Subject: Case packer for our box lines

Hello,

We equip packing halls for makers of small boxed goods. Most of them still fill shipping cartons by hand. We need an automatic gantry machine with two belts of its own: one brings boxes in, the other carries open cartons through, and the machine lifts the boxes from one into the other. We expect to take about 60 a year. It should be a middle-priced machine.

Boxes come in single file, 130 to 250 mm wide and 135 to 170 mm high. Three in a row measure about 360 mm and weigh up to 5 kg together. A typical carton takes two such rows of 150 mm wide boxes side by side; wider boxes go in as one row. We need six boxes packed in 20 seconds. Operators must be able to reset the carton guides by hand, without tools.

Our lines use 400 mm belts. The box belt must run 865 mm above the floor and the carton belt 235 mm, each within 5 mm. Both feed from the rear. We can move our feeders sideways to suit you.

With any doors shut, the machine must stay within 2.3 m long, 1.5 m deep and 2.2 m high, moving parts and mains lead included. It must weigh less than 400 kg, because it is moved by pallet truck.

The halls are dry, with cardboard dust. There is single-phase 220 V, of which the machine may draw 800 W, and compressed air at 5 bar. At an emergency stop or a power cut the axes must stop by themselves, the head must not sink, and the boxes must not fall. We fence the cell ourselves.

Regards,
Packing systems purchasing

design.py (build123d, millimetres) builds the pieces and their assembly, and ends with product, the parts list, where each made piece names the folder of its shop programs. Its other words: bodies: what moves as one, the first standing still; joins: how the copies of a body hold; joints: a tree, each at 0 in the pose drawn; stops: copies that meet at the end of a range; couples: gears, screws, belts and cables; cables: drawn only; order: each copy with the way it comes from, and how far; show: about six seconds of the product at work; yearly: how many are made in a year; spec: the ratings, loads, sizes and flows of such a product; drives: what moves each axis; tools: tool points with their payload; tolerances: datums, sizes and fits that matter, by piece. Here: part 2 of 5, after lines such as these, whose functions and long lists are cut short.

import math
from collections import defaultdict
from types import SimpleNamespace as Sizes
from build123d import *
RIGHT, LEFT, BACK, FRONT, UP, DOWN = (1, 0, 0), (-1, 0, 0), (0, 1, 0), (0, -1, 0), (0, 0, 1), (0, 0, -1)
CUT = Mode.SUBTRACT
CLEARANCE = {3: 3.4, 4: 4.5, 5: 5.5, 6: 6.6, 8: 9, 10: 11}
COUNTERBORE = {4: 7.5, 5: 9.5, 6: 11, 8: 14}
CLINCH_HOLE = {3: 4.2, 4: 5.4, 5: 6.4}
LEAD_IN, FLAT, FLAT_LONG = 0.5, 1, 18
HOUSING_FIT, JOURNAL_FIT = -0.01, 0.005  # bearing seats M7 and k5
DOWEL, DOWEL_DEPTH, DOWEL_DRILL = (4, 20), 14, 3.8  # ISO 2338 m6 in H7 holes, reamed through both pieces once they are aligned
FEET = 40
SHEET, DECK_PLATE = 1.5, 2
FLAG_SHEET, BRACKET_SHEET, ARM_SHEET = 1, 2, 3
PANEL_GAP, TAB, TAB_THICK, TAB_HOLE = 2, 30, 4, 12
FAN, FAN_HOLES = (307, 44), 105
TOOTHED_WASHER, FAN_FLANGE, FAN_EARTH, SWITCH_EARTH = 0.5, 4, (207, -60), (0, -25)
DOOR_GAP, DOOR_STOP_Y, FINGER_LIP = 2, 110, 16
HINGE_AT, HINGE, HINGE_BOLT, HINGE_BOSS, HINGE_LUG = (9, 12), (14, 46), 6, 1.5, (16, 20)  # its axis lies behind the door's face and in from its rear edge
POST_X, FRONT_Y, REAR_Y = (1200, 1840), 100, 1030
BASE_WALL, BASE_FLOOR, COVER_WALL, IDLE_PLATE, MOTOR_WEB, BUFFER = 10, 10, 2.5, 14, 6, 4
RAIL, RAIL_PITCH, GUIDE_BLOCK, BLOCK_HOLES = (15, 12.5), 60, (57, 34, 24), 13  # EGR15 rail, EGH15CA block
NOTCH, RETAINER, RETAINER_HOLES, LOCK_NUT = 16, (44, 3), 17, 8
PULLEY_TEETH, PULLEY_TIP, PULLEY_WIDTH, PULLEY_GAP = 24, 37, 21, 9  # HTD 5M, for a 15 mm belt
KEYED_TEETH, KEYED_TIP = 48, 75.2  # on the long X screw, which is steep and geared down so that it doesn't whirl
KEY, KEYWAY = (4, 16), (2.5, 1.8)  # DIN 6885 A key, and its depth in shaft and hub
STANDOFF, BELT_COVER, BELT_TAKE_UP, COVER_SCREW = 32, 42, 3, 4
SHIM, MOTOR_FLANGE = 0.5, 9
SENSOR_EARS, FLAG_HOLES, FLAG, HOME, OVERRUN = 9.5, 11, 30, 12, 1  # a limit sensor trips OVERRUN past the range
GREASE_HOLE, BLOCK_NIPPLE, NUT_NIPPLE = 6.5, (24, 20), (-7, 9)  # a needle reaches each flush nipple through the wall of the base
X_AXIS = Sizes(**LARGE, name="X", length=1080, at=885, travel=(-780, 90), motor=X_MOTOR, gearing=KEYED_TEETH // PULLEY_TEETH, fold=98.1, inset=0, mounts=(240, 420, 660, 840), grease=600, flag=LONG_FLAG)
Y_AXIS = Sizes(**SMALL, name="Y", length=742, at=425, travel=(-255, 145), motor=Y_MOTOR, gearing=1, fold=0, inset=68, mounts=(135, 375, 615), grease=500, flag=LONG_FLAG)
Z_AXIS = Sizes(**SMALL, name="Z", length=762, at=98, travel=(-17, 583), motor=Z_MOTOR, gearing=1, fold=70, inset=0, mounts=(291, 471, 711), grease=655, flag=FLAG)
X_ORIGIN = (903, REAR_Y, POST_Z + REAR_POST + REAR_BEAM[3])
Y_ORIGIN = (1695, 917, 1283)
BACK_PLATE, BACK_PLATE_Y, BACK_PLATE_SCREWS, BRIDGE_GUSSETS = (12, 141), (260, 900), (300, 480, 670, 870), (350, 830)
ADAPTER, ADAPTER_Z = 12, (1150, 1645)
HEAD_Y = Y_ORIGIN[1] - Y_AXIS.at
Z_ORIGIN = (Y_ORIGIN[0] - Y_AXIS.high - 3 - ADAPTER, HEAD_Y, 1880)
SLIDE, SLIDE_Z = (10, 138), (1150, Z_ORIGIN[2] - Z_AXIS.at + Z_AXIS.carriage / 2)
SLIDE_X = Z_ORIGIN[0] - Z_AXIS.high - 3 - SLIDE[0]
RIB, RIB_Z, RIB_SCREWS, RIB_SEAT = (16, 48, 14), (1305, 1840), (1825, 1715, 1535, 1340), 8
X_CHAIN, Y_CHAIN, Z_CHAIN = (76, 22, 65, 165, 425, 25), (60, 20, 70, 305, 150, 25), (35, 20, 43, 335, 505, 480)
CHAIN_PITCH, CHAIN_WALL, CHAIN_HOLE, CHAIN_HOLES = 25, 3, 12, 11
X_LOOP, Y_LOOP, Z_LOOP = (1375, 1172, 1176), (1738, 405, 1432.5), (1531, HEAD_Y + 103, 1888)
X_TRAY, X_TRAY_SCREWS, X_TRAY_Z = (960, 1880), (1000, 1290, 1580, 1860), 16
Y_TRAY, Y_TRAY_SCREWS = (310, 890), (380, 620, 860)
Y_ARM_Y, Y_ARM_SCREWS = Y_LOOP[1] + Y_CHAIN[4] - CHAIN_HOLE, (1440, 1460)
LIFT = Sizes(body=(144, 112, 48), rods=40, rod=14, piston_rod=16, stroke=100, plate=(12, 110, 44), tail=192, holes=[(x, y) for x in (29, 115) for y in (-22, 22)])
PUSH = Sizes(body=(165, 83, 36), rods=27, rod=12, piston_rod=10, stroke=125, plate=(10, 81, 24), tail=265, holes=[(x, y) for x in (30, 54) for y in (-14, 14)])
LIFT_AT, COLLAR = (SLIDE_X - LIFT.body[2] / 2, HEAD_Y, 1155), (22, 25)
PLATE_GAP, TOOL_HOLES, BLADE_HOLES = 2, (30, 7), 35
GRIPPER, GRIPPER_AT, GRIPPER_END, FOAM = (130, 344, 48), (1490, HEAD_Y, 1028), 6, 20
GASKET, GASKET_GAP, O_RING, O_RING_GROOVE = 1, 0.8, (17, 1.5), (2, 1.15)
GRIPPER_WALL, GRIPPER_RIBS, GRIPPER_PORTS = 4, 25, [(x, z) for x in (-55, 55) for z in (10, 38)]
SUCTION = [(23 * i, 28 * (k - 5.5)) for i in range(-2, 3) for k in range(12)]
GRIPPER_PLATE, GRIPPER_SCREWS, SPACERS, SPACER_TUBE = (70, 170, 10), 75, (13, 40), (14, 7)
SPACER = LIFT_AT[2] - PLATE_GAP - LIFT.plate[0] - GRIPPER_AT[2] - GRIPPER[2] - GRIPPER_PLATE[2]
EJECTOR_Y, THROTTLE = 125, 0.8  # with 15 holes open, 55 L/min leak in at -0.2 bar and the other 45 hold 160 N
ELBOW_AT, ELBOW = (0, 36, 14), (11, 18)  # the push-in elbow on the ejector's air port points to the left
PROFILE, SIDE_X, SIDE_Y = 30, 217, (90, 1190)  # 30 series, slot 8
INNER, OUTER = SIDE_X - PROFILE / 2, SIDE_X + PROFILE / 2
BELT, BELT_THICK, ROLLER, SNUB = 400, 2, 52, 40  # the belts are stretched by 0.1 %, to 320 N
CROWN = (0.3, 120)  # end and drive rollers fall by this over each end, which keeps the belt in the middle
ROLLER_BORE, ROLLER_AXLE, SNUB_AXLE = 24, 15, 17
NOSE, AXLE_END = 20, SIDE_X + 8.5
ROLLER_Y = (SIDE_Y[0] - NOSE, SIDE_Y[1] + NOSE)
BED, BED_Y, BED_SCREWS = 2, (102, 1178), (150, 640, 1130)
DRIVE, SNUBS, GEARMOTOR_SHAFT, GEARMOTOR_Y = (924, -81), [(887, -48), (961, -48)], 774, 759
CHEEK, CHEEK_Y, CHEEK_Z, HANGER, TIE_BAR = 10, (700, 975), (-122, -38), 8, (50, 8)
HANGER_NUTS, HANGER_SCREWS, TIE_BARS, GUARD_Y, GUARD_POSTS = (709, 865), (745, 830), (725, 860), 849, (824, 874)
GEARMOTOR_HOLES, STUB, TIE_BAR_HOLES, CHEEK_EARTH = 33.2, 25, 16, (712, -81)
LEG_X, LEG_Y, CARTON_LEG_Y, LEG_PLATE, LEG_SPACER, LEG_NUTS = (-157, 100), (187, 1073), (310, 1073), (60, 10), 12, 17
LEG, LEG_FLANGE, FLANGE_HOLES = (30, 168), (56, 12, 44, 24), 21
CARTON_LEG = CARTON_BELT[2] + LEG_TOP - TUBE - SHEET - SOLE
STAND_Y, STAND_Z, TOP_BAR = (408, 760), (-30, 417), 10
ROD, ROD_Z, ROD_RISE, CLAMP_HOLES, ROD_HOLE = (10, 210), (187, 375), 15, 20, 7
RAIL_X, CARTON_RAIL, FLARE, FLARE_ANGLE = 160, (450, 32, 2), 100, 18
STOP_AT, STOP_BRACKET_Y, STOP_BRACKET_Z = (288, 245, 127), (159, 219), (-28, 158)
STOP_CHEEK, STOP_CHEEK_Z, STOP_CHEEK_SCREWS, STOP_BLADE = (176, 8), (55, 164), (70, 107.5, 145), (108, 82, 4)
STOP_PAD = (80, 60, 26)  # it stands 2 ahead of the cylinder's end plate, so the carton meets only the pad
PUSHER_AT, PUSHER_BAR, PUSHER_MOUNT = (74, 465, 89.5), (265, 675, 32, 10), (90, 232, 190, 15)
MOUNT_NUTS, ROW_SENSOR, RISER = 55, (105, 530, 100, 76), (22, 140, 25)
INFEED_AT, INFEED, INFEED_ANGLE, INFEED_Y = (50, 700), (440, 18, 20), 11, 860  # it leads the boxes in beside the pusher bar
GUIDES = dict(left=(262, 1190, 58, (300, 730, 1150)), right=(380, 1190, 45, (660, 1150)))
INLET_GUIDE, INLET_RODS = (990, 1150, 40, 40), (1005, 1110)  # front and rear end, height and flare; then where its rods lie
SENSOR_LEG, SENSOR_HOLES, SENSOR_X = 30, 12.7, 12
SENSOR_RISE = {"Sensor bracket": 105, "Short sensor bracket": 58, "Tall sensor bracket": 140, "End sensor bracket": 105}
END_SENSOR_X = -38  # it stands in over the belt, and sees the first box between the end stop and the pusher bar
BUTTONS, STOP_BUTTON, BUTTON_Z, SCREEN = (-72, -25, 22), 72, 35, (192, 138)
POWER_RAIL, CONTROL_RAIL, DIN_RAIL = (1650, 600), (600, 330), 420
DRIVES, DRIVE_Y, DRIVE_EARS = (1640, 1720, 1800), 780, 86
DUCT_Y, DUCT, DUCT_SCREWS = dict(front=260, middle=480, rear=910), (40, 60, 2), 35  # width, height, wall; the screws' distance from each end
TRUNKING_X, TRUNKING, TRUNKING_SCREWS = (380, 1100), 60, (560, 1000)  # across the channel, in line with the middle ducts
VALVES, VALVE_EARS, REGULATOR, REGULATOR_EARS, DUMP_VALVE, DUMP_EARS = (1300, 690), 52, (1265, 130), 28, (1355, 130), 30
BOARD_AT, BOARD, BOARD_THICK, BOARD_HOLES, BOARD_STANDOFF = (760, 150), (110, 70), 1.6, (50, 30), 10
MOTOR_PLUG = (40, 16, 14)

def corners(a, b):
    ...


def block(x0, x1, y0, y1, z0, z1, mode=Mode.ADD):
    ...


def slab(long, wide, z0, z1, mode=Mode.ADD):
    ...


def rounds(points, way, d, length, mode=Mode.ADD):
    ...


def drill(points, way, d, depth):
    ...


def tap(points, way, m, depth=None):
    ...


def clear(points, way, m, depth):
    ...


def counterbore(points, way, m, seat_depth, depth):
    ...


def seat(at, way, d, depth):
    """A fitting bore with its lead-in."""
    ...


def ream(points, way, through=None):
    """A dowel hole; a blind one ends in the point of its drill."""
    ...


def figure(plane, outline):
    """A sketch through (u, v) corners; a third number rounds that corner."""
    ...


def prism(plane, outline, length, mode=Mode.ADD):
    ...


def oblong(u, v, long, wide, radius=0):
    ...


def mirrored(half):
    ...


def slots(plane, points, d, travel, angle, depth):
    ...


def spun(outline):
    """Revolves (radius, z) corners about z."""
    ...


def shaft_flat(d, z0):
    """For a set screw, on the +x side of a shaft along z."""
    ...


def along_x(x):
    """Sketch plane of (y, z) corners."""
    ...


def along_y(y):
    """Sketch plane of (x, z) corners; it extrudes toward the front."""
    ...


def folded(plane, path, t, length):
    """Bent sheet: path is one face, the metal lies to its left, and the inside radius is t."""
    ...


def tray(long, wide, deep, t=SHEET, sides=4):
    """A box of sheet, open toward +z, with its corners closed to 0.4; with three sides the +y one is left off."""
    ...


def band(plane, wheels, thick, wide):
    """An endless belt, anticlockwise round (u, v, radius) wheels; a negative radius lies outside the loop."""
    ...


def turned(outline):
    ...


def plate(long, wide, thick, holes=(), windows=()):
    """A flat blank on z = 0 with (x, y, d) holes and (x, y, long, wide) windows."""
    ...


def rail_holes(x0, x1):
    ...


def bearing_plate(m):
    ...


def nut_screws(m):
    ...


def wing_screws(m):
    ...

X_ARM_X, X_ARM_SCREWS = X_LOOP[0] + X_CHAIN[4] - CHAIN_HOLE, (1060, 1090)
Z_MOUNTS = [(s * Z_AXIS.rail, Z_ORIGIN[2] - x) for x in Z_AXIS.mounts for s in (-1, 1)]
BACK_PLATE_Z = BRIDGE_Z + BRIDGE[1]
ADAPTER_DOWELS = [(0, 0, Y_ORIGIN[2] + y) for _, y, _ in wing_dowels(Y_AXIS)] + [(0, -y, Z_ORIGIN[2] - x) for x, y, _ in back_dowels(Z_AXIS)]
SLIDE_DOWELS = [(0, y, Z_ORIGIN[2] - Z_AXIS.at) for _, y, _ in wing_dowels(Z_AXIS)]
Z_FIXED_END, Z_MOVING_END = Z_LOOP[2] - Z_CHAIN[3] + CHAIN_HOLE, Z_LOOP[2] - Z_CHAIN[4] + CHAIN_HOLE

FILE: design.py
def make_adapter_plate():
    w = Z_AXIS.wide / 2 + 1.5
    with BuildPart() as part:
        block(0, ADAPTER, -w, w, *ADAPTER_Z)
        counterbore([(0, y, Y_ORIGIN[2] + z) for y, z in wing_screws(Y_AXIS)], RIGHT, 5, 5.5, ADAPTER)
        clear([(0, y, z) for y, z in Z_MOUNTS], RIGHT, 6, ADAPTER)
        tap([(0, Y_ARM_Y - HEAD_Y, z) for z in Y_ARM_SCREWS], RIGHT, 4, ADAPTER)
        tap([(ADAPTER / 2, w, Z_FIXED_END + s * 8) for s in (-1, 1)], FRONT, 4)
        ream(ADAPTER_DOWELS, RIGHT, ADAPTER)
    return part.part


def make_slide_plate():
    t, wide = SLIDE
    with BuildPart() as part:
        block(0, t, -wide / 2, wide / 2, *SLIDE_Z)
        counterbore([(0, y, Z_ORIGIN[2] - Z_AXIS.at + z) for z, y in wing_screws(Z_AXIS)], RIGHT, 5, 5, t)
        tap([(0, 0, z) for z in RIB_SCREWS], RIGHT, 5, t)
        tap([(0, y, LIFT_AT[2] + z) for z, y in LIFT.holes], RIGHT, 6, t)
        tap([(t / 2, wide / 2, Z_MOVING_END + s * 8) for s in (-1, 1)], FRONT, 4)
        ream(SLIDE_DOWELS, RIGHT, t)
    return part.part


def make_slide_rib():
    tip, root, thick = RIB
    with BuildPart() as part:
        prism(along_y(thick / 2), [(0, RIB_Z[0]), (0, RIB_Z[1]), (-tip, RIB_Z[1]), (-root, RIB_Z[0])], thick)
        counterbore([(-root, 0, z) for z in RIB_SCREWS], RIGHT, 5, root - RIB_SEAT, root)
    return part.part


def chain_holes(chain):
    return [s * (chain[0] / 2 - CHAIN_HOLES) for s in (-1, 1)]


def make_x_chain_tray():
    """y counts from the module's rear wall, z from its underside."""
    y, z = X_LOOP[1] - REAR_Y - X_AXIS.wide / 2, X_LOOP[2] - X_CHAIN[2] - X_CHAIN[1] / 2 - SHEET - X_ORIGIN[2]
    edge = y + X_CHAIN[0] / 2 + 4
    with BuildPart() as part:
        folded(along_x(X_TRAY[0]), [(0, X_TRAY_Z + 7), (0, z), (edge, z), (edge, z + 9)], SHEET, X_TRAY[1] - X_TRAY[0])
        clear([(x, 0, X_TRAY_Z) for x in X_TRAY_SCREWS], BACK, 4, SHEET)
        clear([(X_LOOP[0] + X_CHAIN[3] - CHAIN_HOLE, y + v, z) for v in chain_holes(X_CHAIN)], UP, 4, SHEET)
    return part.part


X_ARM = X_LOOP[2] + X_CHAIN[2] - X_CHAIN[1] / 2 - BACK_PLATE_Z


def make_x_chain_arm():
    with BuildPart() as part:
        block(-12.5, 12.5, X_ARM_SCREWS[0] - 12, X_LOOP[1] + X_CHAIN[0] / 2, 0, X_ARM)
        counterbore([(0, y, X_ARM) for y in X_ARM_SCREWS], DOWN, 5, X_ARM - 7, X_ARM)
        counterbore([(0, X_LOOP[1] + v, 0) for v in chain_holes(X_CHAIN)], UP, 4, X_ARM - 7, X_ARM)
    return part.part


def make_y_chain_tray():
    """x counts from the face of the back plate."""
    x = Y_LOOP[0] - Y_ORIGIN[0]
    edge = x + Y_CHAIN[0] / 2 + 4
    with BuildPart() as part:
        folded(along_y(Y_TRAY[1]), [(-4, 10), (-4, 0), (edge, 0), (edge, 10)], SHEET, Y_TRAY[1] - Y_TRAY[0])
        clear([(BACK_PLATE[0] / 2, y, 0) for y in Y_TRAY_SCREWS] + [(x + v, Y_LOOP[1] + Y_CHAIN[3] - CHAIN_HOLE, 0) for v in chain_holes(Y_CHAIN)], UP, 4, SHEET)
    return part.part


def make_y_chain_arm():
    """x counts from the back of the adapter plate."""
    x, top = Y_LOOP[0] - Z_ORIGIN[0] - ADAPTER, Y_LOOP[2] + Y_CHAIN[2] - Y_CHAIN[1] / 2
    with BuildPart() as part:
        folded(along_y(14), [(x + Y_CHAIN[0] / 2, top), (0, top), (0, Y_ARM_SCREWS[0] - 10)], ARM_SHEET, 28)
        clear([(0, 0, z) for z in Y_ARM_SCREWS], RIGHT, 4, ARM_SHEET)
        clear([(x + v, 0, top) for v in chain_holes(Y_CHAIN)], DOWN, 4, ARM_SHEET)
    return part.part


Z_BRACKET = SLIDE_X + SLIDE[0] / 2 - (Z_LOOP[0] - Z_CHAIN[2] + Z_CHAIN[1] / 2)


def make_z_chain_bracket():
    """Its origin is on the plate's edge, between its two screws."""
    y = Z_LOOP[1] - HEAD_Y - SLIDE[1] / 2
    with BuildPart() as part:
        folded(Plane.XY.offset(-15), [(-Z_BRACKET, y + Z_CHAIN[0] / 2), (-Z_BRACKET, 0), (7, 0)], BRACKET_SHEET, 30)
        clear([(0, 0, s * 8) for s in (-1, 1)], BACK, 4, BRACKET_SHEET)
        clear([(-Z_BRACKET, y + v, 0) for v in chain_holes(Z_CHAIN)], RIGHT, 4, BRACKET_SHEET)
    return part.part


def make_gripper_spacer():
    return ring(SPACER_TUBE[1], SPACER_TUBE[0], SPACER)


SPACER_HOLES = [(LIFT_AT[0] - GRIPPER_AT[0] + x, y) for x, y in corners(*SPACERS)]


def make_gripper_plate():
    t = GRIPPER_PLATE[2]
    with BuildPart() as part:
        slab(*GRIPPER_PLATE[:2], 0, t)
        counterbore([(x, y, 0) for x, y in SPACER_HOLES], UP, 6, 6.5, t)
        clear([(x, y, 0) for x, y in corners(GRIPPER_RIBS, GRIPPER_SCREWS)], UP, 5, t)
    return part.part


def make_gripper_body():
    wide, long, high = GRIPPER
    a, t, r = wide / 2, GRIPPER_WALL, GRIPPER_RIBS
    with BuildPart() as part:
        prism(along_y(long / 2), mirrored([(a, 0), (a, 17), (a - 1.5, 17), (a - 1.5, 20), (a, 20), (a, high - 4), (a - 4, high)]), long)
        prism(along_y(long / 2), mirrored([(a - 15, t), (a - 15, 15), (a - t - 1, 15), (a - t - 1, high - 15), (a - 15, high - 15), (a - 15, high - t),
                                           (r + 6, high - t), (r + 6, high - 17), (r - 6, high - 17), (r - 6, high - t)]), long, CUT)
        drill([(x, y, 0) for x, y in SUCTION], UP, THROTTLE, t)  # throttle holes
        tap([(x, y, high) for x, y in corners(r, GRIPPER_SCREWS)], DOWN, 5, 13)
        tap([(s * r, EJECTOR_Y, high) for s in (-1, 1)], DOWN, 4)
        drill([(0, EJECTOR_Y, high)], DOWN, 14, t)
        for s in (-1, 1):
            tap([(x, s * long / 2, z) for x, z in GRIPPER_PORTS], (0, -s, 0), 4)
    return part.part


def make_gripper_end():
    with BuildPart() as part:
        prism(Plane.XY, mirrored([(GRIPPER[0] / 2, 0), (GRIPPER[0] / 2, GRIPPER[2], 6)]), GRIPPER_END)
        clear([(x, y, 0) for x, y in GRIPPER_PORTS], UP, 4, GRIPPER_END)
    return part.part


def make_gripper_gasket():
    with BuildPart() as part:
        prism(Plane.XY, mirrored([(GRIPPER[0] / 2, 0), (GRIPPER[0] / 2, GRIPPER[2], 6)]), GASKET)
        clear([(x, y, 0) for x, y in GRIPPER_PORTS], UP, 4, GASKET)
    return part.part


def make_gripper_foam():
    return plate(GRIPPER[0], GRIPPER[1] + 2 * (GRIPPER_END + GASKET), FOAM, [(x, y, 15) for x, y in SUCTION])


# ---- Conveyors


def slotted_section(cells):
    """Outline of a 30 series profile, one or two cells high, with its slots."""
    h = PROFILE / 2
    slot = [(-4.1, 0), (-4.1, 2.2), (-8.25, 2.2), (-8.25, 4.2), (-3.5, 9), (3.5, 9), (8.25, 4.2), (8.25, 2.2), (4.1, 2.2), (4.1, 0)]
    outline = []
    for (ux, uy), reach, half in (((1, 0), h * cells, h), ((0, 1), h, h * cells), ((-1, 0), h * cells, h), ((0, -1), h, h * cells)):
        edge = [(1 - half, 0), *[(c + u, v) for c in ((0,) if half == h else (-h, h)) for u, v in slot], (half - 1, 0)]
        outline += [(u * ux + (reach - v) * uy, u * uy - (reach - v) * ux) for u, v in edge]
    return outline


def make_side_member():
    long = SIDE_Y[1] - SIDE_Y[0]
    cores = [s * PROFILE / 2 for s in (-1, 1)]
    with BuildPart() as part:
        prism(Plane.XY, slotted_section(2), long)
        prism(Plane.XY, mirrored([(4, -9), (9, -4), (12.5, -4), (12.5, 4), (9, 4), (4, 9)]), long, CUT)
        drill([(0, y, 0) for y in cores], UP, 5, long)
        for z, way in ((0, UP), (long, DOWN)):
            tap([(0, y, z) for y in cores], way, 6, 20)
    return part.part


def make_nose_block():
    """The axle's slot is on +x; the nose points to -y."""
    h = PROFILE / 2
    with BuildPart() as part:
        with BuildSketch(along_x(-h)):
            with BuildLine():
                Polyline((-NOSE, PROFILE), (0, PROFILE), (0, -PROFILE), (-NOSE, -PROFILE))
                ThreePointArc((-NOSE, -PROFILE), (-NOSE - PROFILE, 0), (-NOSE, PROFILE))
            make_face()
        extrude(amount=PROFILE, dir=RIGHT)
        slots(along_x(h - 24), [(-NOSE, 0)], 12.2, 14, 0, 24)
        counterbore([(0, -NOSE - PROFILE, s * h) for s in (-1, 1)], BACK, 6, 15, NOSE + PROFILE)
        counterbore([(0, -NOSE - PROFILE, 0)], BACK, 5, 1.5, PROFILE)
    return part.part


def roller(d, seat_d, seat_depth, crowned=True):
    """A tube along z with a seat in each end."""
    end, r = BELT / 2, d / 2 - CROWN[0] * crowned
    half = [*[(d / 2, end - CROWN[1])] * crowned, (r, end - LEAD_IN), (r - LEAD_IN, end), (seat_d / 2 + LEAD_IN, end), (seat_d / 2, end - LEAD_IN), (seat_d / 2, end - seat_depth), (ROLLER_BORE / 2, end - seat_depth)]
    return turned([*half, *[(r, -z) for r, z in reversed(half)]])


def make_end_roller():
    return roller(ROLLER, 28 + HOUSING_FIT, 8)  # 6001 bearings


def make_drive_roller():
    return roller(ROLLER, 28, STUB)


def make_snub_roller():
    return roller(SNUB, 28 + HOUSING_FIT, 8, crowned=False)  # 6001 bearings


def axle_outline(d, body, shoulder, end):
    half = [(body / 2, shoulder), (d / 2, shoulder), (d / 2, end - LEAD_IN), (d / 2 - LEAD_IN, end), (0, end)]
    return [*half, *[(r, -z) for r, z in reversed(half)]]


def make_roller_axle():
    with BuildPart() as part:
        spun(axle_outline(12 + JOURNAL_FIT, ROLLER_AXLE, BELT / 2 - 8, AXLE_END))
        tap([(0, -ROLLER_AXLE / 2, s * SIDE_X) for s in (-1, 1)], BACK, 5, ROLLER_AXLE)
    return part.part


def make_snub_axle():
    return turned(axle_outline(12 + JOURNAL_FIT, SNUB_AXLE, BELT / 2 - 8, OUTER - CHEEK + 5.5))


def stub(end):
    """Pressed into the drive roller, 0.06 tight; z counts from the roller's end."""
    seat_r, r, shoulder = 14.03, (12 + JOURNAL_FIT) / 2, OUTER - CHEEK - BELT / 2
    spun([(0, 1 - STUB), (seat_r - 1, 1 - STUB), (seat_r, 2 - STUB), (seat_r, 0), (8, 0), (8, shoulder), (r, shoulder), (r, end - LEAD_IN), (r - LEAD_IN, end), (0, end)])


def make_short_stub():
    with BuildPart() as part:
        stub(OUTER - BELT / 2 - 1)
    return part.part


def make_long_stub():
    end = OUTER - BELT / 2 + 2 + PULLEY_WIDTH
    with BuildPart() as part:
        stub(end)
        shaft_flat(12, end - FLAT_LONG)
    return part.part


def make_belt_bed():
    top = ROLLER / 2
    with BuildPart() as part:
        folded(along_y(BED_Y[1]), [(INNER, 6), (INNER, top), (-INNER, top), (-INNER, 6)], BED, BED_Y[1] - BED_Y[0])
        clear([(-INNER, y, PROFILE / 2) for y in BED_SCREWS], RIGHT, 5, 2 * INNER)
    return part.part


def cheek(side):
    """x = 0 is its inner face."""
    inward = (side, 0, 0)
    block(0, side * CHEEK, *CHEEK_Y, *CHEEK_Z)
    seat((0, *DRIVE), inward, 28 + HOUSING_FIT, 8)  # 6001 bearing
    drill([(0, *DRIVE)], inward, 22, CHEEK)
    drill([(0, y, z) for y, z in SNUBS], inward, 12.1, 6)
    tap([(side * CHEEK / 2, y, CHEEK_Z[1]) for y in HANGER_SCREWS], DOWN, 4)
    tap([(side * CHEEK / 2, y + s * TIE_BAR_HOLES, CHEEK_Z[0]) for y in TIE_BARS for s in (-1, 1)], UP, 4)


def make_left_cheek():
    with BuildPart() as part:
        cheek(-1)
    return part.part


GEARMOTOR_SCREWS = [(GEARMOTOR_Y + y, DRIVE[1] + z) for y, z in corners(GEARMOTOR_HOLES, GEARMOTOR_HOLES)]


def make_right_cheek():
    with BuildPart() as part:
        cheek(1)
        drill([(0, GEARMOTOR_SHAFT, DRIVE[1])], RIGHT, 24, CHEEK)
        slots(along_x(0), GEARMOTOR_SCREWS, CLEARANCE[5], BELT_TAKE_UP, 0, CHEEK)  # the motor slides to tighten its belt
        slots(along_x(CHEEK - 5), GEARMOTOR_SCREWS, COUNTERBORE[5], BELT_TAKE_UP, 0, 5)
        tap([(0, *CHEEK_EARTH), *[(0, y, DRIVE[1]) for y in GUARD_POSTS]], RIGHT, 4, CHEEK)
    return part.part


def hanger(side):
    with BuildPart() as part:
        block(-PROFILE / 2, PROFILE / 2, *CHEEK_Y, -HANGER, 0)
        clear([(0, y, 0) for y in HANGER_NUTS], DOWN, 5, HANGER)
        counterbore([(side * (PROFILE - CHEEK) / 2, y, 0) for y in HANGER_SCREWS], DOWN, 4, 4.5, HANGER)
    return part.part


def make_left_hanger():
    return hanger(-1)


def make_right_hanger():
    return hanger(1)


def make_tie_bar():
    return plate(2 * OUTER, *TIE_BAR, [(x, y, 4.5) for x, y in corners(OUTER - CHEEK / 2, TIE_BAR_HOLES)])


def make_drive_guard():
    with BuildPart() as part:
        tray(212, 58, 26)
        clear([(y - GUARD_Y, 0, 0) for y in GUARD_POSTS], UP, 4, SHEET)
    return part.part


def make_leg_plate():
    holes = [(x, y, 5.5) for x, y in corners(SIDE_X, LEG_NUTS)] + [(x, 0, 9) for x in LEG_X]
    return plate(2 * OUTER, *LEG_PLATE, holes + [(x + s * FLANGE_HOLES, s * FLANGE_HOLES, 5) for x in LEG_X for s in (-1, 1)])


def make_leg_spacer():
    return plate(PROFILE, LEG_PLATE[0], LEG_SPACER, [(0, s * LEG_NUTS, 5.5) for s in (-1, 1)])


def make_leg_flange():
    side, t, boss, high = LEG_FLANGE
    with BuildPart() as part:
        prism(Plane.XY, oblong(0, 0, side, side, 4), t)
        rounds([(0, 0, 0)], UP, boss, high)
        seat((0, 0, high), DOWN, LEG[0] + 0.1, high)
        clear([(s * FLANGE_HOLES, -s * FLANGE_HOLES, 0) for s in (-1, 1)], UP, 5, t)
    return part.part


def leg(high, thread, depth):
    r = LEG[0] / 2
    with BuildPart() as part:
        spun([(0, 0), (r - 1, 0), (r, 1), (r, high - 1), (r - 1, high), (0, high)])
        tap([(0, 0, high)], DOWN, 8)
        tap([(0, 0, 0)], UP, thread, depth)
    return part.part


def make_belt_leg():
    return leg(LEG[1], 20, 50)


def make_carton_leg():
    return leg(CARTON_LEG, 8, 24)

def make_stand_upright():
    long = STAND_Z[1] - STAND_Z[0]
    with BuildPart() as part:
        prism(Plane.XY, slotted_section(1), long)
        drill([(0, 0, 0)], UP, 5, long)
        tap([(0, 0, long)], DOWN, 6)
        feet = [(PROFILE / 2, 0, s * PROFILE / 2 - STAND_Z[0]) for s in (-1, 1)]
        drill(feet, LEFT, 11, 9)
        clear(feet, LEFT, 5, PROFILE)
    return part.part


def make_stand_bar():
    span = STAND_Y[1] - STAND_Y[0]
    with BuildPart() as part:
        slab(PROFILE, span + PROFILE, 0, TOP_BAR)
        counterbore([(0, s * span / 2, TOP_BAR) for s in (-1, 1)], DOWN, 6, 6, TOP_BAR)
    return part.part


def make_rod_clamp():
    with BuildPart() as part:
        prism(Plane.XY, oblong(0, 0, PROFILE, 2 * CLAMP_HOLES + 18, 12), 6)
        slab(PROFILE, 22, 0, ROD_RISE + 13)
        drill([(-PROFILE / 2, 0, ROD_RISE)], RIGHT, ROD[0] + 0.1, PROFILE)
        tap([(0, 0, ROD_RISE + 13)], DOWN, 6, 13)
        clear([(0, s * CLAMP_HOLES, 0) for s in (-1, 1)], UP, 5, 6)
    return part.part


def make_guide_rod():
    d, long = ROD
    with BuildPart() as part:
        rounds([(0, 0, 0)], RIGHT, d, long)
        block(0, 2 * ROD_HOLE, -d, d, d / 2 - 1.5, d, CUT)
        tap([(ROD_HOLE, 0, -d / 2)], UP, 4, d)
    return part.part


ROD_Y = (STAND_Y[0] - PROFILE / 2 - ROD_RISE, STAND_Y[1] + PROFILE / 2 + ROD_RISE)


def make_carton_rail():
    """Its face is x = 0, its top z = 0; lip and flares point to +x."""
    long, high, t = CARTON_RAIL
    out, far = FLARE * math.sin(math.radians(FLARE_ANGLE)), long / 2 + FLARE * math.cos(math.radians(FLARE_ANGLE))
    with BuildPart() as part:
        folded(Plane.XY.offset(-high), [(out, far), (0, long / 2), (0, -long / 2), (out, -far)], t, high - 2 * t - 0.5)
        folded(along_y(long / 2 - 4), [(17, 0), (0, 0), (0, -high)], t, long - 8)
        clear([(2 * t + ROD_HOLE, s * (ROD_Y[1] - ROD_Y[0]) / 2, 0) for s in (-1, 1)], DOWN, 4, t)
    return part.part


def guide(side, y0, y1, top, screws, more=()):
    """An angle on a side member's top slot; x = 0 is that slot."""
    path = [(-side * PROFILE / 2, top - PROFILE), (-side * PROFILE / 2, 0), (side * PROFILE / 2, 0)]
    with BuildPart() as part:
        folded(along_y(y1), path[::side], SHEET, y1 - y0)
        clear([(0, y, 0) for y in (*screws, *more)], UP, 5, SHEET)
    return part.part


def make_left_guide():
    return guide(-1, *GUIDES["left"])


RISER_Y, RISER_TOP = (PUSHER_AT[1], INFEED_Y), PROFILE + SHEET + RISER[2]
RISER_SCREWS = [y + s * MOUNT_NUTS for y in RISER_Y for s in (-1, 1)]


def make_right_guide():
    return guide(1, *GUIDES["right"], RISER_SCREWS)


def make_riser():
    return plate(*RISER, [(0, s * MOUNT_NUTS, CLEARANCE[5]) for s in (-1, 1)])


def make_infeed_guide():
    """x counts from the belt's middle; its arm lies on z = 0."""
    (long, high, flange), t, slant = INFEED, BRACKET_SHEET, math.radians(INFEED_ANGLE)
    across = Plane((*INFEED_AT, 0), x_dir=(math.cos(slant), -math.sin(slant), 0), z_dir=(-math.sin(slant), -math.cos(slant), 0)).offset(-long)
    y0, y1 = INFEED_Y - RISER[1] / 2, INFEED_Y + RISER[1] / 2
    x0, x1 = [INFEED_AT[0] + flange / 2 + (y - INFEED_AT[1]) * math.tan(slant) for y in (y0, y1)]
    with BuildPart() as part:
        folded(across, [(flange, t), (0, t), (0, t - high)], t, long)
        prism(Plane.XY, [(x0, y0), (OUTER, y0), (OUTER, y1), (x1, y1)], t)
        clear([(SIDE_X, INFEED_Y + s * MOUNT_NUTS, 0) for s in (-1, 1)], UP, 5, t)
    return part.part


def make_inlet_guide():
    """Its face is x = 0; its foot lies on the rods' flats at z = 0, and the flare is at the rear."""
    (y0, y1, high, flare), t, slant = INLET_GUIDE, CARTON_RAIL[2], math.radians(FLARE_ANGLE)
    with BuildPart() as part:
        folded(along_y(y1 - 4), [(0, high), (0, 0), (17, 0)], t, y1 - 4 - y0)
        folded(Plane.XY.offset(2 * t + 0.5), [(flare * math.sin(slant), y1 + flare * math.cos(slant)), (0, y1), (0, y0)], t, high - 2 * t - 0.5)
        clear([(2 * t + ROD_HOLE, y, 0) for y in INLET_RODS], UP, 4, t)
    return part.part


def make_end_stop():
    with BuildPart() as part:
        prism(along_x(-OUTER), [(0, 0), (0, 30), (-3, 30), (-3, 3), (-30, 3), (-30, 0)], 2 * OUTER)
        clear([(s * SIDE_X, -17, 0) for s in (-1, 1)], UP, 5, 3)
    return part.part


ROW_SCREWS = [(ROW_SENSOR[0] + x, ROW_SENSOR[1] + 16) for x in (20, 80)]


def make_pusher_mount():
    """x counts from the belt's middle, y from the cylinder's."""
    x0, x1, wide, t = PUSHER_MOUNT
    with BuildPart() as part:
        block(x0, x1, -wide / 2, wide / 2, 0, t)
        counterbore([(SIDE_X, s * MOUNT_NUTS, t) for s in (-1, 1)], DOWN, 5, 8, t)
        counterbore([(PUSHER_AT[0] + x, y, 0) for x, y in PUSH.holes], UP, 5, 7, t)
        tap([(x, y - PUSHER_AT[1], t) for x, y in ROW_SCREWS], DOWN, 4, t)
    return part.part


def make_pusher_bar():
    y0, y1, high, t = PUSHER_BAR
    with BuildPart() as part:
        block(0, t, y0, y1, -high / 2, high / 2)
        counterbore([(0, PUSHER_AT[1] + y, z) for y, z in corners(*TOOL_HOLES)], RIGHT, 4, 4.5, t)
    return part.part


def make_row_sensor_bracket():
    _, _, wide, high = ROW_SENSOR
    with BuildPart() as part:
        folded(along_x(0), [(0, high), (0, 0), (26, 0)], BRACKET_SHEET, wide)
        clear([(x - ROW_SENSOR[0], y - ROW_SENSOR[1], 0) for x, y in ROW_SCREWS], UP, 4, BRACKET_SHEET)
        clear([(wide - 8, 0, high - 18 + s * SENSOR_HOLES) for s in (-1, 1)], BACK, 3, BRACKET_SHEET)
    return part.part


def sensor_bracket(rise):
    """One leg lies on the side member at x = 0; the other faces the front and carries the sensor."""
    with BuildPart() as part:
        folded(Plane.XY.offset(-24), [(0, SENSOR_LEG), (0, 0), (38, 0)], BRACKET_SHEET, rise + 4)
        block(2 * BRACKET_SHEET, 38, 0, BRACKET_SHEET, -24, rise + 18)
        clear([(0, 18, s * PROFILE / 2) for s in (-1, 1)], RIGHT, 5, BRACKET_SHEET)
        clear([(SENSOR_X, 0, rise + s * SENSOR_HOLES) for s in (-1, 1)], BACK, 3, BRACKET_SHEET)
    return part.part


def make_sensor_bracket():
    return sensor_bracket(SENSOR_RISE["Sensor bracket"])


def make_short_sensor_bracket():
    return sensor_bracket(SENSOR_RISE["Short sensor bracket"])


def make_tall_sensor_bracket():
    return sensor_bracket(SENSOR_RISE["Tall sensor bracket"])


def make_end_sensor_bracket():
    """Its leg lies on the side member at x = 0; its arm faces the front and reaches in over the belt."""
    rise, t = SENSOR_RISE["End sensor bracket"], BRACKET_SHEET
    with BuildPart() as part:
        folded(Plane.XY.offset(rise - 18), [(0, SENSOR_LEG), (0, t), (END_SENSOR_X - 8, t)], t, 36)
        block(0, t, 2 * t, SENSOR_LEG, -24, rise + 18)
        clear([(0, 18, s * PROFILE / 2) for s in (-1, 1)], RIGHT, 5, t)
        clear([(END_SENSOR_X, 0, rise + s * SENSOR_HOLES) for s in (-1, 1)], BACK, 3, t)
    return part.part


STOP_NUTS = [(sum(STOP_BRACKET_Y) / 2 + y, z) for y, z in corners(16, PROFILE / 2)]


def make_stop_bracket():
    (y0, y1), (z0, z1) = STOP_BRACKET_Y, STOP_BRACKET_Z
    with BuildPart() as part:
        prism(along_x(0), [(y0, z0), (y1, z0), (y1, z1), (y0, z1, 8)], 10)
        clear([(0, y, z) for y, z in STOP_NUTS], RIGHT, 5, 10)
        tap([(5, y1, z) for z in STOP_CHEEK_SCREWS], FRONT, 4)
    return part.part


def make_stop_cheek():
    """x counts from the side member's outer face."""
    long, t = STOP_CHEEK
    with BuildPart() as part:
        block(0, long, 0, t, *STOP_CHEEK_Z)
        slots(along_y(t), [(STOP_AT[0] - OUTER + 42, STOP_AT[2] + s * 14) for s in (-1, 1)], 5.5, 44, 0, t)
        counterbore([(5, t, z) for z in STOP_CHEEK_SCREWS], FRONT, 4, 4.5, t)
    return part.part


def make_stop_blade():
    """The pad is on -z, toward the carton."""
    (long, high, t), (pad_long, pad_high, pad) = STOP_BLADE, STOP_PAD
    with BuildPart() as part:
        slab(long, high, 0, t)
        prism(Plane.XY.offset(-pad), oblong(0, 0, pad_long, pad_high, 4), pad)
        clear([(long / 2 - 5, s * BLADE_HOLES, 0) for s in (-1, 1)], UP, 3, t)
    return part.part


def make_relay_board():
    return plate(*BOARD, BOARD_THICK, [(x, y, 3.2) for x, y in corners(*BOARD_HOLES)])


# ---- Bought parts, to their catalogue sizes

HEADS = {"Cap": {3: (5.5, 3, 2.5), 4: (7, 4, 3), 5: (8.5, 5, 4), 6: (10, 6, 5), 8: (13, 8, 6)},
         "Button": {3: (5.7, 1.65, 2), 4: (7.6, 2.2, 2.5), 5: (9.5, 2.75, 3), 8: (14, 4.4, 5)}, "Set": {4: (4, 0, 2)}, "Tapping": {4.8: (9.5, 3.5, 3)}}
WASHERS = {5: (5.3, 10, 1), 6: (6.4, 12, 1.6)}


def hexagon(z, across, high, mode=Mode.ADD):
    with BuildSketch(Plane.XY.offset(z)) as sketch:
        RegularPolygon(across / 2, 6, major_radius=False)
    extrude(sketch.sketch, high, mode=mode)


def make_screw(kind, m, length):
    d, high, key = HEADS[kind][m]
    head = {"Cap": [(d / 2, 0), (d / 2, 0.9 * high), (0.45 * d, high)], "Set": []}.get(kind, [(d / 2, 0), (d / 2, 0.2 * high), (0.42 * d, 0.65 * high), (0.3 * d, high)])
    with BuildPart() as part:
        spun([(0, -length), (0.39 * m, -length), (m / 2, 0.11 * m - length), (m / 2, 0), *head, (0, high)])
        hexagon(high - 0.45 * m, key, m, CUT)
    return part.part


def ring(bore, d, high):
    return turned([(bore / 2, 0), (d / 2, 0), (d / 2, high), (bore / 2, high)])


def make_inner_ring(bore, d, wide):
    return ring(bore, bore + 0.32 * (d - bore), wide)


def make_outer_ring(bore, d, wide):
    return ring(bore + 0.32 * (d - bore) + 0.6, d, wide)


def make_nut(m, across, high):
    with BuildPart() as part:
        hexagon(0, across, high)
        tap([(0, 0, 0)], UP, m, high)
    return part.part


def make_nylon_nut(m, across, body, high):
    with BuildPart() as part:
        hexagon(0, across, body)
        rounds([(0, 0, 0)], UP, across - 0.8, high)
        tap([(0, 0, 0)], UP, m, high)
    return part.part


def make_clinch_nut(m, d, high):
    """Its shank reaches down into the sheet."""
    shank = CLINCH_HOLE[m] / 2
    return turned([(m / 2, -0.9), (shank, -0.9), (shank, 0), (d / 2, 0), (d / 2, high), (m / 2, high)])


def make_dowel():
    r, long = DOWEL[0] / 2, DOWEL[1]
    return turned([(0, 0), (r - 0.4, 0), (r, 0.4), (r, long - 0.4), (r - 0.4, long), (0, long)])


def make_door_hinge():
    """Its boss points down to the door's lug; its -x face is welded to the shell."""
    wide, high = HINGE
    with BuildPart() as part:
        block(SHEET - HINGE_AT[0], 6, -wide / 2, wide / 2, 0, high)
        rounds([(0, 0, 0)], DOWN, 10, HINGE_BOSS)
        drill([(0, 0, -HINGE_BOSS)], UP, HINGE_BOLT + 0.06, high)
        block(0, 6, -2, 2, 18, 36, CUT)
    return part.part


def make_hinge_bolt():
    """Its finger peg draws it back against its spring."""
    r, tip = HINGE_BOLT / 2, -HINGE_BOSS - TAB_THICK - 3
    with BuildPart() as part:
        spun([(0, tip), (r - 1, tip), (r, tip + 1), (r, 28), (0, 28)])
        block(0, 14, -1.97, 1.97, 18, 22)
    return part.part


def make_earth_weld_stud():
    return turned([(0, 0), (2.75, 0), (2.75, 1), (4.5, 1), (4.5, 6), (2, 6), (2, 10), (0, 10)])


def make_o_ring():
    with BuildPart() as part:
        Torus(sum(O_RING) / 2, O_RING[1] / 2)
    return part.part


def make_cable_clip():
    with BuildPart() as part:
        slab(20, 20, 0, 3)
        slab(17, 4, 3, 11.5)
        slab(14, 4, 3, 10, CUT)
    return part.part


def make_lock_nut(m):
    with BuildPart() as part:
        rounds([(0, 0, 0)], UP, m + 5, 3)
        hexagon(3, m + 5, LOCK_NUT - 3)
        tap([(0, 0, 0)], UP, m, LOCK_NUT)
    return part.part


def make_standoff(m, long, stud):
    with BuildPart() as part:
        hexagon(0, m + 2.5, long)
        rounds([(0, 0, 0)], DOWN, m, stud)
        tap([(0, 0, long)], DOWN, m, min(10, long - 2))
    return part.part


def make_slot_nut():
    """z = 0 is the profile's face; the slot runs along y."""
    with BuildPart() as part:
        prism(along_y(6), mirrored([(3.9, -0.6), (3.9, -2.2), (7.8, -2.2), (7.8, -4.2), (5, -7)]), 12)
        tap([(0, 0, 0)], DOWN, 5, 7)
    return part.part


def make_levelling_foot():
    with BuildPart() as part:
        spun([(0, -FEET), (28, -FEET), (28, 6 - FEET), (10, 13 - FEET), (6, 13 - FEET), (6, 20), (0, 20)])
        hexagon(13 - FEET, 17, 7)
    return part.part


def make_leg_foot():
    with BuildPart() as part:
        spun([(0, 0), (18, 0), (19, 1), (19, 17), (18, 18), (10, 18), (10, 112), (0, 112)])
        tap([(0, 0, 0)], UP, 8, 18)
    return part.part


def make_buffer():
    return turned([(0, 0), (6, 0), (5, -BUFFER), (0, -BUFFER)])


def make_rail(x0, x1):
    wide, high = RAIL
    with BuildPart() as part:
        prism(along_x(x0), mirrored([(wide / 2, 0), (wide / 2, 4), (wide / 2 - 2, 6), (wide / 2 - 2, 8), (wide / 2, 10), (wide / 2, high)]), x1 - x0)
        counterbore([(x, 0, high) for x in rail_holes(x0, x1)], DOWN, 4, 5.3, high)
    return part.part


def make_guide_block():
    long, wide, high = GUIDE_BLOCK
    r = RAIL[0] / 2 + 0.04
    with BuildPart() as part:
        prism(along_x(-long / 2), mirrored([(wide / 2, high), (wide / 2, 4.5), (r - 0.48, 4.5), (r - 2, 6.02), (r - 2, 7.98), (r, 9.98), (r, RAIL[1] + 0.04)]), long)
        tap([(x, y, high) for x, y in corners(BLOCK_HOLES, BLOCK_HOLES)], DOWN, 4, 7)
        for s in (-1, 1):
            drill([(BLOCK_NIPPLE[0], s * wide / 2, BLOCK_NIPPLE[1])], (0, -s, 0), 3, 2)
    return part.part


def screw_end(m):
    return m.inset - bearing_plate(m) - PULLEY_GAP - PULLEY_WIDTH


def make_ball_screw(m):
    """Along z, which is the module's x."""
    end, shoulder, idle = screw_end(m), m.inset - 4 + SHIM, (10 + JOURNAL_FIT) / 2
    with BuildPart() as part:
        spun([(0, end), (m.seat / 2 - LEAD_IN, end), (m.seat / 2, end + LEAD_IN), (m.seat / 2, end + PULLEY_WIDTH), (m.journal / 2, end + PULLEY_WIDTH), (m.journal / 2, shoulder),
              (m.screw / 2, shoulder), (m.screw / 2, m.length - 6), (7, m.length - 6), (7, m.length), (idle, m.length), (idle, m.length + 8), (0, m.length + 8)])
        shaft_flat(m.seat, end)
        if m.gearing > 1:
            slots(along_y(m.seat / 2), [(0, end + PULLEY_WIDTH / 2)], KEY[0], KEY[1] - KEY[0], 90, KEYWAY[0])
    return part.part


def make_parallel_key():
    wide, long = KEY
    with BuildPart() as part:
        with BuildSketch():
            SlotOverall(long, wide)
        extrude(amount=wide)
    return part.part


def make_ball_nut(m):
    with BuildPart() as part:
        rounds([(0, 0, 0)], LEFT, m.flange[0], 10)
        block(-10, 0, -m.flange[1] / 2, m.flange[1] / 2, -40, 40, Mode.INTERSECT)
        rounds([(0, 0, 0)], RIGHT, m.nut[0] - 0.04, m.nut[1] - 10)
        drill([(-10, 0, 0)], RIGHT, m.screw + 0.08, m.nut[1])
        clear([(0, y, z) for y, z in nut_screws(m)], LEFT, m.nut_screw, 10)
        for s in (-1, 1):
            drill([(NUT_NIPPLE[0], s * m.flange[1] / 2, NUT_NIPPLE[1])], (0, -s, 0), 3, 2)
    return part.part


def make_servo(motor):
    """Flange on z = 0, shaft toward +z; its moulded-on leads leave two caps on +y."""
    f, long, k = motor.flange, motor.length, motor.circle / math.sqrt(8)
    with BuildPart() as part:
        prism(Plane.XY.offset(-MOTOR_FLANGE), oblong(0, 0, f, f, 3), MOTOR_FLANGE)
        prism(Plane.XY.offset(22 - long), mirrored([(0.3 * f, -f / 2), (f / 2, -0.3 * f), (f / 2, 0.3 * f), (0.3 * f, f / 2)]), long - 22 - MOTOR_FLANGE)
        prism(Plane.XY.offset(-long), oblong(0, 0, 0.85 * f, 0.85 * f, 0.2 * f), 22)
        for z0, z1, top in ((-long + 3, -long + 19, f / 2 + 7), (-long + 30, -long + 50, f / 2 + 9)):
            block(-11, 11, 0, top, z0, z1)
        rounds([(0, 0, 0)], UP, motor.pilot - 0.04, 3)
        drill([(0, 0, 3)], DOWN, motor.shaft + 0.08, 33)
        counterbore([(x, y, -long) for x, y in corners(k, k)], UP, motor.screw, long - MOTOR_FLANGE, long)
    return part.part


def make_motor_plug():
    """A mated pair, along x."""
    long, wide, high = MOTOR_PLUG
    with BuildPart() as part:
        prism(along_x(-long / 2), oblong(0, 0, wide - 2, high - 2, 2), long)
        prism(along_x(-8), oblong(0, 0, wide, high, 2), 16)
        block(-3, 9, -2.5, 2.5, 0, high / 2 + 2)
    return part.part


def make_shaft(d, reach):
    with BuildPart() as part:
        spun([(0, -29), (d / 2, -29), (d / 2, reach - LEAD_IN), (d / 2 - LEAD_IN, reach), (0, reach)])
        shaft_flat(d, reach - FLAT_LONG)
    return part.part


def make_pulley(bore, flanged=True, keyed=False):
    teeth, tip = (KEYED_TEETH, KEYED_TIP) if keyed else (PULLEY_TEETH, PULLEY_TIP)
    r, w = tip / 2, PULLEY_WIDTH
    rim = [(r + 3, 0), (r + 3, 2), (r, 2)] if flanged else [(r - 2.5, 0), (r - 2.5, 2), (r, 2)]
    with BuildPart() as part:
        spun([(bore / 2, 0), *rim, *[(x, w - z) for x, z in reversed(rim)], (bore / 2, w)])
        with Locations((0, 0, w / 2)), PolarLocations(r - 0.6, teeth):
            Cylinder(1.55, w - 4, mode=CUT)
        tap([(0, 0, w / 2)], RIGHT, 4, r)
        if keyed:
            clear([(PULLEY_TIP / 2, 0, w / 2)], RIGHT, 4, r)
            block(-KEY[0] / 2, KEY[0] / 2, -bore / 2 - KEYWAY[1], 0, 0, w, CUT)
    return part.part


def make_timing_belt(centres, first_tip=PULLEY_TIP):
    with BuildPart() as part:
        band(Plane.XY.offset(3), [(0, 0, first_tip / 2), (centres, 0, PULLEY_TIP / 2)], 1.7, 15)
    return part.part


def make_coupling():
    with BuildPart() as part:
        spun([(4, 0), (12.5, 0), (12.5, 11), (11.5, 11), (11.5, 23), (12.5, 23), (12.5, 34), (5, 34), (5, 17), (4, 17)])
        tap([(0, 0, z) for z in (5.5, 28.5)], RIGHT, 4, 12.5)
    return part.part


def make_fork_sensor():
    """On a wall at y = 0; the fork opens toward +z."""
    with BuildPart() as part:
        block(-13, 13, 0, 3, -3.5, 3.5)
        block(-3.5, 3.5, 0, 13.5, -12, 19)
        block(-3.5, 3.5, 4.5, 9.5, 9, 19, CUT)
        clear([(s * SENSOR_EARS, 0, 0) for s in (-1, 1)], BACK, 3, 3)
    return part.part


def make_photo_sensor():
    """Lies on y = 0 and looks toward -x."""
    with BuildPart() as part:
        prism(along_y(0), oblong(-7, 0, 21, 32, 2), 11)
        clear([(0, 0, s * SENSOR_HOLES) for s in (-1, 1)], FRONT, 3, 11)
    return part.part


def make_chain_links(chain, lower, upper, bent, sag=0):
    """Runs along y = -bend and y = bend, from x = 0; the far end of the longer one bolts down toward -y."""
    wide, high, bend = chain[:3]

    def side(offset, dent):
        """Corners along one face, with a dent at each link."""
        r = bend + offset
        runs = [[(x + u, r - dent * (u == 0)) for x in range(CHAIN_PITCH, long - CHAIN_PITCH + 1, CHAIN_PITCH) for u in (-1, 0, 1) if dent] + [(long, r)] * (long > 0) for long in (lower, upper)]
        arc = [((sag / 2 - r) * math.sin(k * math.pi / 8), (sag / 2 - r) * math.cos(k * math.pi / 8) - sag / 2) for k in range(9)] if bent else [(0, r if upper else -r)]
        level = upper - 2 * CHAIN_PITCH
        top = runs[1] if dent or not sag else [(level, r), (upper, r)]
        return [(x, -y) for x, y in reversed(runs[0])] + arc + [(x, y - sag * max(0, 1 - x / level)) for x, y in top]
    room = high / 2 - CHAIN_WALL
    with BuildPart() as part:
        prism(Plane.XY.offset(-wide / 2), side(high / 2, 1.5) + side(-high / 2, -1.5)[::-1], wide)
        prism(Plane.XY.offset(CHAIN_WALL - wide / 2), side(room, 0) + side(-room, 0)[::-1], wide - 2 * CHAIN_WALL, CUT)
        end, floor = max(lower, upper), (bend if upper else -bend) - room
        block(end - CHAIN_HOLE - 6, end, floor, floor + 2.5, CHAIN_WALL - wide / 2, wide / 2 - CHAIN_WALL)
        for z in chain_holes(chain):  # pockets for M4 nuts
            block(end - CHAIN_HOLE - 4.5, end, floor, floor + 2.5, z - 3.6, z + 3.6, CUT)
        clear([(end - CHAIN_HOLE, floor, z) for z in chain_holes(chain)], FRONT, 4, CHAIN_WALL)
    return part.part


def make_cylinder_body(c):
    long, wide, thick = c.body
    with BuildPart() as part:
        prism(along_x(0), oblong(0, 0, wide, thick, 2), long)
        drill([(0, s * c.rods, 0) for s in (-1, 1)], RIGHT, c.rod + 0.08, long)
        drill([(0, 0, 0)], RIGHT, c.piston_rod + 0.08, long - 6)
        if c is LIFT:
            drill([(long, s * c.rods, 0) for s in (-1, 1)], LEFT, COLLAR[0] + 1, long - c.tail + c.stroke)  # the collars land in these
            counterbore([(x, y, thick / 2) for x, y in c.holes], DOWN, 6, 7, thick)
        else:
            tap([(x, y, -thick / 2) for x, y in c.holes], UP, 5)
        rounds([(x, 0, thick / 2) for x in (12, long - 12)], UP, 11, 18)
    return part.part


def make_cylinder_rods(c):
    t, wide, thick = c.plate
    face = -PLATE_GAP - t
    with BuildPart() as part:
        block(face, -PLATE_GAP, -wide / 2, wide / 2, -thick / 2, thick / 2)
        rounds([(-PLATE_GAP, s * c.rods, 0) for s in (-1, 1)], RIGHT, c.rod, c.tail + PLATE_GAP)
        rounds([(-PLATE_GAP, 0, 0)], RIGHT, c.piston_rod, c.body[0] - 5)
        if c is LIFT:
            rounds([(c.tail, s * c.rods, 0) for s in (-1, 1)], RIGHT, 8, 14)
            tap([(face, y, z) for z, y in corners(*SPACERS)], RIGHT, 6, t)
        else:
            tap([(face, y, z) for y, z in corners(*TOOL_HOLES)], RIGHT, 4, t)
            tap([(face + t / 2, s * BLADE_HOLES, -thick / 2) for s in (-1, 1)], UP, 3)
    return part.part


def make_stop_collar():
    r, high = COLLAR[0] / 2, COLLAR[1]
    return turned([(4, 0), (r, 0), (r, high - 2), (r - 2, high), (0, high), (0, 16), (4, 16)])


def make_ejector():
    with BuildPart() as part:
        slab(62, 16, 0, 4)
        block(-16, 16, -36, 30, 0, 24)
        for x in (-8, 8):
            block(x - 5, x + 5, -32, 0, 24, 38)
        rounds([(0, 30, ELBOW_AT[2])], BACK, 14, 12)
        rounds([ELBOW_AT], LEFT, *ELBOW)
        drill([(0, 0, 0)], UP, 14, 18)
        revolve(figure(Plane.XZ, oblong((O_RING[0] + O_RING_GROOVE[0]) / 2, O_RING_GROOVE[1] / 2, *O_RING_GROOVE)), Axis.Z, mode=CUT)
        clear([(s * GRIPPER_RIBS, 0, 0) for s in (-1, 1)], UP, 4, 4)
    return part.part


def make_conveyor_belt():
    r, s = ROLLER / 2, -SNUB / 2
    with BuildPart() as part:
        band(along_x(-BELT / 2), [(ROLLER_Y[0], 0, r), (*SNUBS[0], s), (*DRIVE, r), (*SNUBS[1], s), (ROLLER_Y[1], 0, r)], BELT_THICK, BELT)
    return part.part


def make_gearmotor():
    """Flange on z = 0; its shaft lies off the middle, toward +x."""
    with BuildPart() as part:
        prism(Plane.XY.offset(-62), oblong(0, 0, 80, 80, 5), 62)
        rounds([(0, 0, -62)], DOWN, 78, 130)
        rounds([(0, 0, -192)], DOWN, 56, 12)
        drill([(GEARMOTOR_SHAFT - GEARMOTOR_Y, 0, 0)], DOWN, 10.08, 30)
        tap([(x, y, 0) for x, y in corners(GEARMOTOR_HOLES, GEARMOTOR_HOLES)], DOWN, 5)
    return part.part


def make_star_knob():
    """Its stud ends at z = 0."""
    with BuildPart() as part:
        spun([(0, 0), (2.3, 0), (3, 0.7), (3, 12), (7, 12), (8, 20), (16, 22), (18, 25), (18, 30), (15, 33), (0, 33)])
        with Locations((0, 0, 26)), PolarLocations(20.5, 6):
            Cylinder(6, 16, mode=CUT)
    return part.part


def make_fan():
    with BuildPart() as part:
        for z in (0, 38 - FAN_FLANGE):
            prism(Plane.XY.offset(z), oblong(0, 0, 120, 120, 6), FAN_FLANGE)
        rounds([(0, 0, 0)], UP, 118, 38)
        drill([(0, 0, 0)], UP, 114, 34)
        drill([(x, y, 0) for x, y in corners(25, 25)], UP, 42, 38)
        rounds([(0, 0, 3)], UP, 44, 35)
        with Locations((0, 0, 17)), PolarLocations(37, 5):
            Box(36, 34, 2, rotation=(32, 0, 0))
        clear([(x, y, 0) for x, y in corners(FAN_HOLES / 2, FAN_HOLES / 2)], UP, 4, 38)
    return part.part


def make_fan_guard():
    feet = [(x, y, 0) for x, y in corners(FAN_HOLES / 2, FAN_HOLES / 2)]
    with BuildPart() as part:
        with BuildSketch(Plane.XY.offset(1.6)):
            for r in range(57, 14, -7):
                Circle(r + 0.8)
                Circle(r - 0.8, mode=CUT)
        extrude(amount=1.6)
        with Locations((0, 0, 0.8)), PolarLocations(42, 4, 45):
            Box(58, 1.6, 1.6)
        rounds(feet, UP, 8, 1.6)
        clear(feet, UP, 4, 1.6)
    return part.part


def make_mains_inlet():
    with BuildPart() as part:
        prism(Plane.XY, oblong(0, 0, 49, 23, 5), 3)
        slab(27.5, 19.5, -22, 0)
        slab(24, 16, -14, 3, CUT)
        clear([(s * 20, 0, 0) for s in (-1, 1)], UP, 3, 3)
    return part.part


def make_mains_plug():
    with BuildPart() as part:
        slab(24.04, 16.04, -14, 4)
        prism(Plane.XY.offset(4), oblong(0, 0, 30, 22, 6), 44)
        with Locations((0, 0, 48)):
            Cone(10.5, 7, 26, align=(Align.CENTER, Align.CENTER, Align.MIN))
    return part.part


def make_air_inlet():
    return turned([(4, -22), (8, -22), (8, 0), (11, 0), (11, 12), (8, 14), (4, 14)])


def snap_in(long, wide, deep):
    """A body behind a panel of SHEET, with a barb at each end."""
    slab(long - 0.4, wide - 0.4, -deep, 0)
    for s in (-1, 1):
        prism(along_y(4), [(s * (long / 2 - 1), -SHEET), (s * (long / 2 + 0.5), -SHEET), (s * (long / 2 - 1), -SHEET - 7)], 8)


def make_rocker_switch():
    with BuildPart() as part:
        slab(32, 25, 0, 3)
        prism(along_y(9), [(-12, 3), (12, 3), (12, 9), (0, 5), (-12, 4)], 18)
        snap_in(29, 22, 24)
    return part.part


def make_service_port():
    with BuildPart() as part:
        slab(12.5, 31, -4, 0)
        slab(9, 17, -14, 2.5)
        tap([(0, s * 12.5, 0) for s in (-1, 1)], DOWN, 3, 4)
    return part.part


def make_door_pull():
    with BuildPart() as part:
        prism(Plane.XY, oblong(0, 0, 88, 114, 10), 2.5)
        prism(Plane.XY.offset(-20), oblong(0, 0, 75.6, 101.6, 6), 20)
        snap_in(76, 60, 19)
        prism(Plane.XY.offset(-18), oblong(0, 0, 70, 96, 5), 18, CUT)
        prism(Plane.XY, oblong(-FINGER_LIP / 2, 0, 70 - FINGER_LIP, 96, 5), 2.5, CUT)
    return part.part


def make_touch_screen():
    with BuildPart() as part:
        prism(Plane.XY, oblong(0, 0, SCREEN[0] + 12, SCREEN[1] + 8, 4), 6)
        block(-77, 77, -39, 49, 5.4, 6, CUT)
        snap_in(*SCREEN, 26)
    return part.part


def make_screen_glass():
    return plate(154, 88, 0.6)


def make_push_button():
    return turned([(0, -38), (10, -38), (10, -14), (11, -14), (11, 0), (14.5, 0), (14.5, 8), (12.5, 11), (10.5, 11), (10.5, 9.5), (0, 9.5)])


def make_stop_button():
    return turned([(0, -44), (10, -44), (10, -14), (11, -14), (11, 0), (14.5, 0), (14.5, 12), (10, 14), (10, 20), (19, 21), (20, 26), (16, 31), (0, 33)])


def make_din_rail():
    """EN 60715, 35 x 7.5."""
    with BuildPart() as part:
        prism(along_x(-DIN_RAIL / 2), mirrored([(13.5, 0), (13.5, 6.5), (17.5, 6.5), (17.5, 7.5), (12.5, 7.5), (12.5, 1)]), DIN_RAIL)
        clear([(s * (DIN_RAIL / 2 - 10), 0, 0) for s in (-1, 1)], UP, 4, 1)
    return part.part


def make_rail_unit(wide, high, deep):
    """A case that snaps on the rail, with a terminal step at top and bottom."""
    h = high / 2
    with BuildPart() as part:
        prism(along_x(-wide / 2), mirrored([(17.6, 7.5), (17.6, 6.5), (17, 6.5), (18.5, 2.5), (h, 2.5), (h, 0.65 * deep), (h - 14, 0.65 * deep), (h - 14, deep)]), wide)
    return part.part


def make_servo_drive():
    with BuildPart() as part:
        slab(50, 2 * DRIVE_EARS + 14, 0, 3)
        slab(50, 150, 0, 150)
        for y in (-55, -20, 20, 55):
            block(-14, 14, y - 13, y + 13, 150, 162)
        for y in range(-60, 61, 15):
            block(19, 25, y - 4, y + 4, 10, 140, CUT)
        clear([(0, s * DRIVE_EARS, 0) for s in (-1, 1)], UP, 4, 3)
    return part.part


def make_wiring_duct(x0, x1):
    (wide, high, t), long = DUCT, x1 - x0
    with BuildPart() as part:
        prism(along_x(-long / 2), mirrored([(wide / 2, 0), (wide / 2, high), (wide / 2 - t, high), (wide / 2 - t, t)]), long)
        with Locations((0, 0, 30)), GridLocations(24, 1, long // 24, 1):
            Box(8, wide, 36, mode=CUT)
        slots(Plane.XY, [(s * (long / 2 - DUCT_SCREWS), 0) for s in (-1, 1)], CLEARANCE[4], 6, 0, t)
    return part.part


def make_trunking():
    """x is the machine's; a bead along each wall holds the lid."""
    a, (_, high, t) = TRUNKING / 2, DUCT
    with BuildPart() as part:
        prism(along_x(TRUNKING_X[0]), mirrored([(a, 0), (a, high - 5), (a + 0.6, high - 5), (a, high), (a - t, high), (a - t, t)]), TRUNKING_X[1] - TRUNKING_X[0])
        slots(Plane.XY, [(x, 0) for x in TRUNKING_SCREWS], CLEARANCE[4], 6, 0, t)
    return part.part


def make_trunking_lid():
    a = TRUNKING / 2
    with BuildPart() as part:
        prism(along_x(TRUNKING_X[0]), mirrored([(a + 2.2, 1.5), (a + 2.2, -10), (a + 0.7, -10), (a + 0.1, -5), (a + 0.7, -5), (a + 0.7, 0)]), TRUNKING_X[1] - TRUNKING_X[0])
    return part.part


VALVE_PORTS = {"lift": 28, "pusher": 0, "carton stop": -28}


def make_valve_bank():
    with BuildPart() as part:
        slab(60, 2 * VALVE_EARS + 14, 0, 3)
        slab(60, 88, 0, 24)
        for y in VALVE_PORTS.values():
            block(-70, 70, y - 10, y + 10, 24, 52)
        rounds([(x, y, 52) for x in (-10, 10) for y in VALVE_PORTS.values()], UP, 12, 14)
        clear([(0, s * VALVE_EARS, 0) for s in (-1, 1)], UP, 4, 3)
    return part.part


def make_dump_valve():
    with BuildPart() as part:
        slab(30, 2 * DUMP_EARS + 14, 0, 3)
        slab(30, 40, 0, 60)
        slab(22, 30, 60, 95)
        rounds([(15, 0, 20)], RIGHT, 14, 16)
        clear([(0, s * DUMP_EARS, 0) for s in (-1, 1)], UP, 4, 3)
    return part.part

def make_filter_regulator():
    with BuildPart() as part:
        slab(2 * REGULATOR_EARS + 14, 40, 0, 3)
        block(-20, 20, 17, 20, 0, 130)
        block(-20, 20, -20, 20, 95, 130)
        rounds([(0, -2, 30)], UP, 32, 140)
        clear([(s * REGULATOR_EARS, 0, 0) for s in (-1, 1)], UP, 4, 3)
    return part.part


def make_cable_bush(d, t):
    """Snaps into a hole of d in sheet of t."""
    r = d / 2 - 0.1
    return turned([(r - 1.2, -8), (r - 0.2, -8), (r + 0.6, -t), (r, -t), (r, 0), (r + 1.5, 0), (r + 1.5, 1), (r - 0.4, 1.4), (r - 1.2, 0.6)])


def make_blanking_plug():
    return turned([(0, 0), (6.8, 0), (6.8, -8), (7.7, -8), (8.5, -SHEET), (7.9, -SHEET), (7.9, 0), (9, 0), (9, 1), (0, 1.4)])


def make_magnet(d, high):
    return turned([(0, 0), (d / 2, 0), (d / 2, high), (0, high)])


# ---- Where every copy goes, and in which order

places, bodies, joins, joints, couples, order = defaultdict(list), defaultdict(list, frame=[]), [], [], [], []
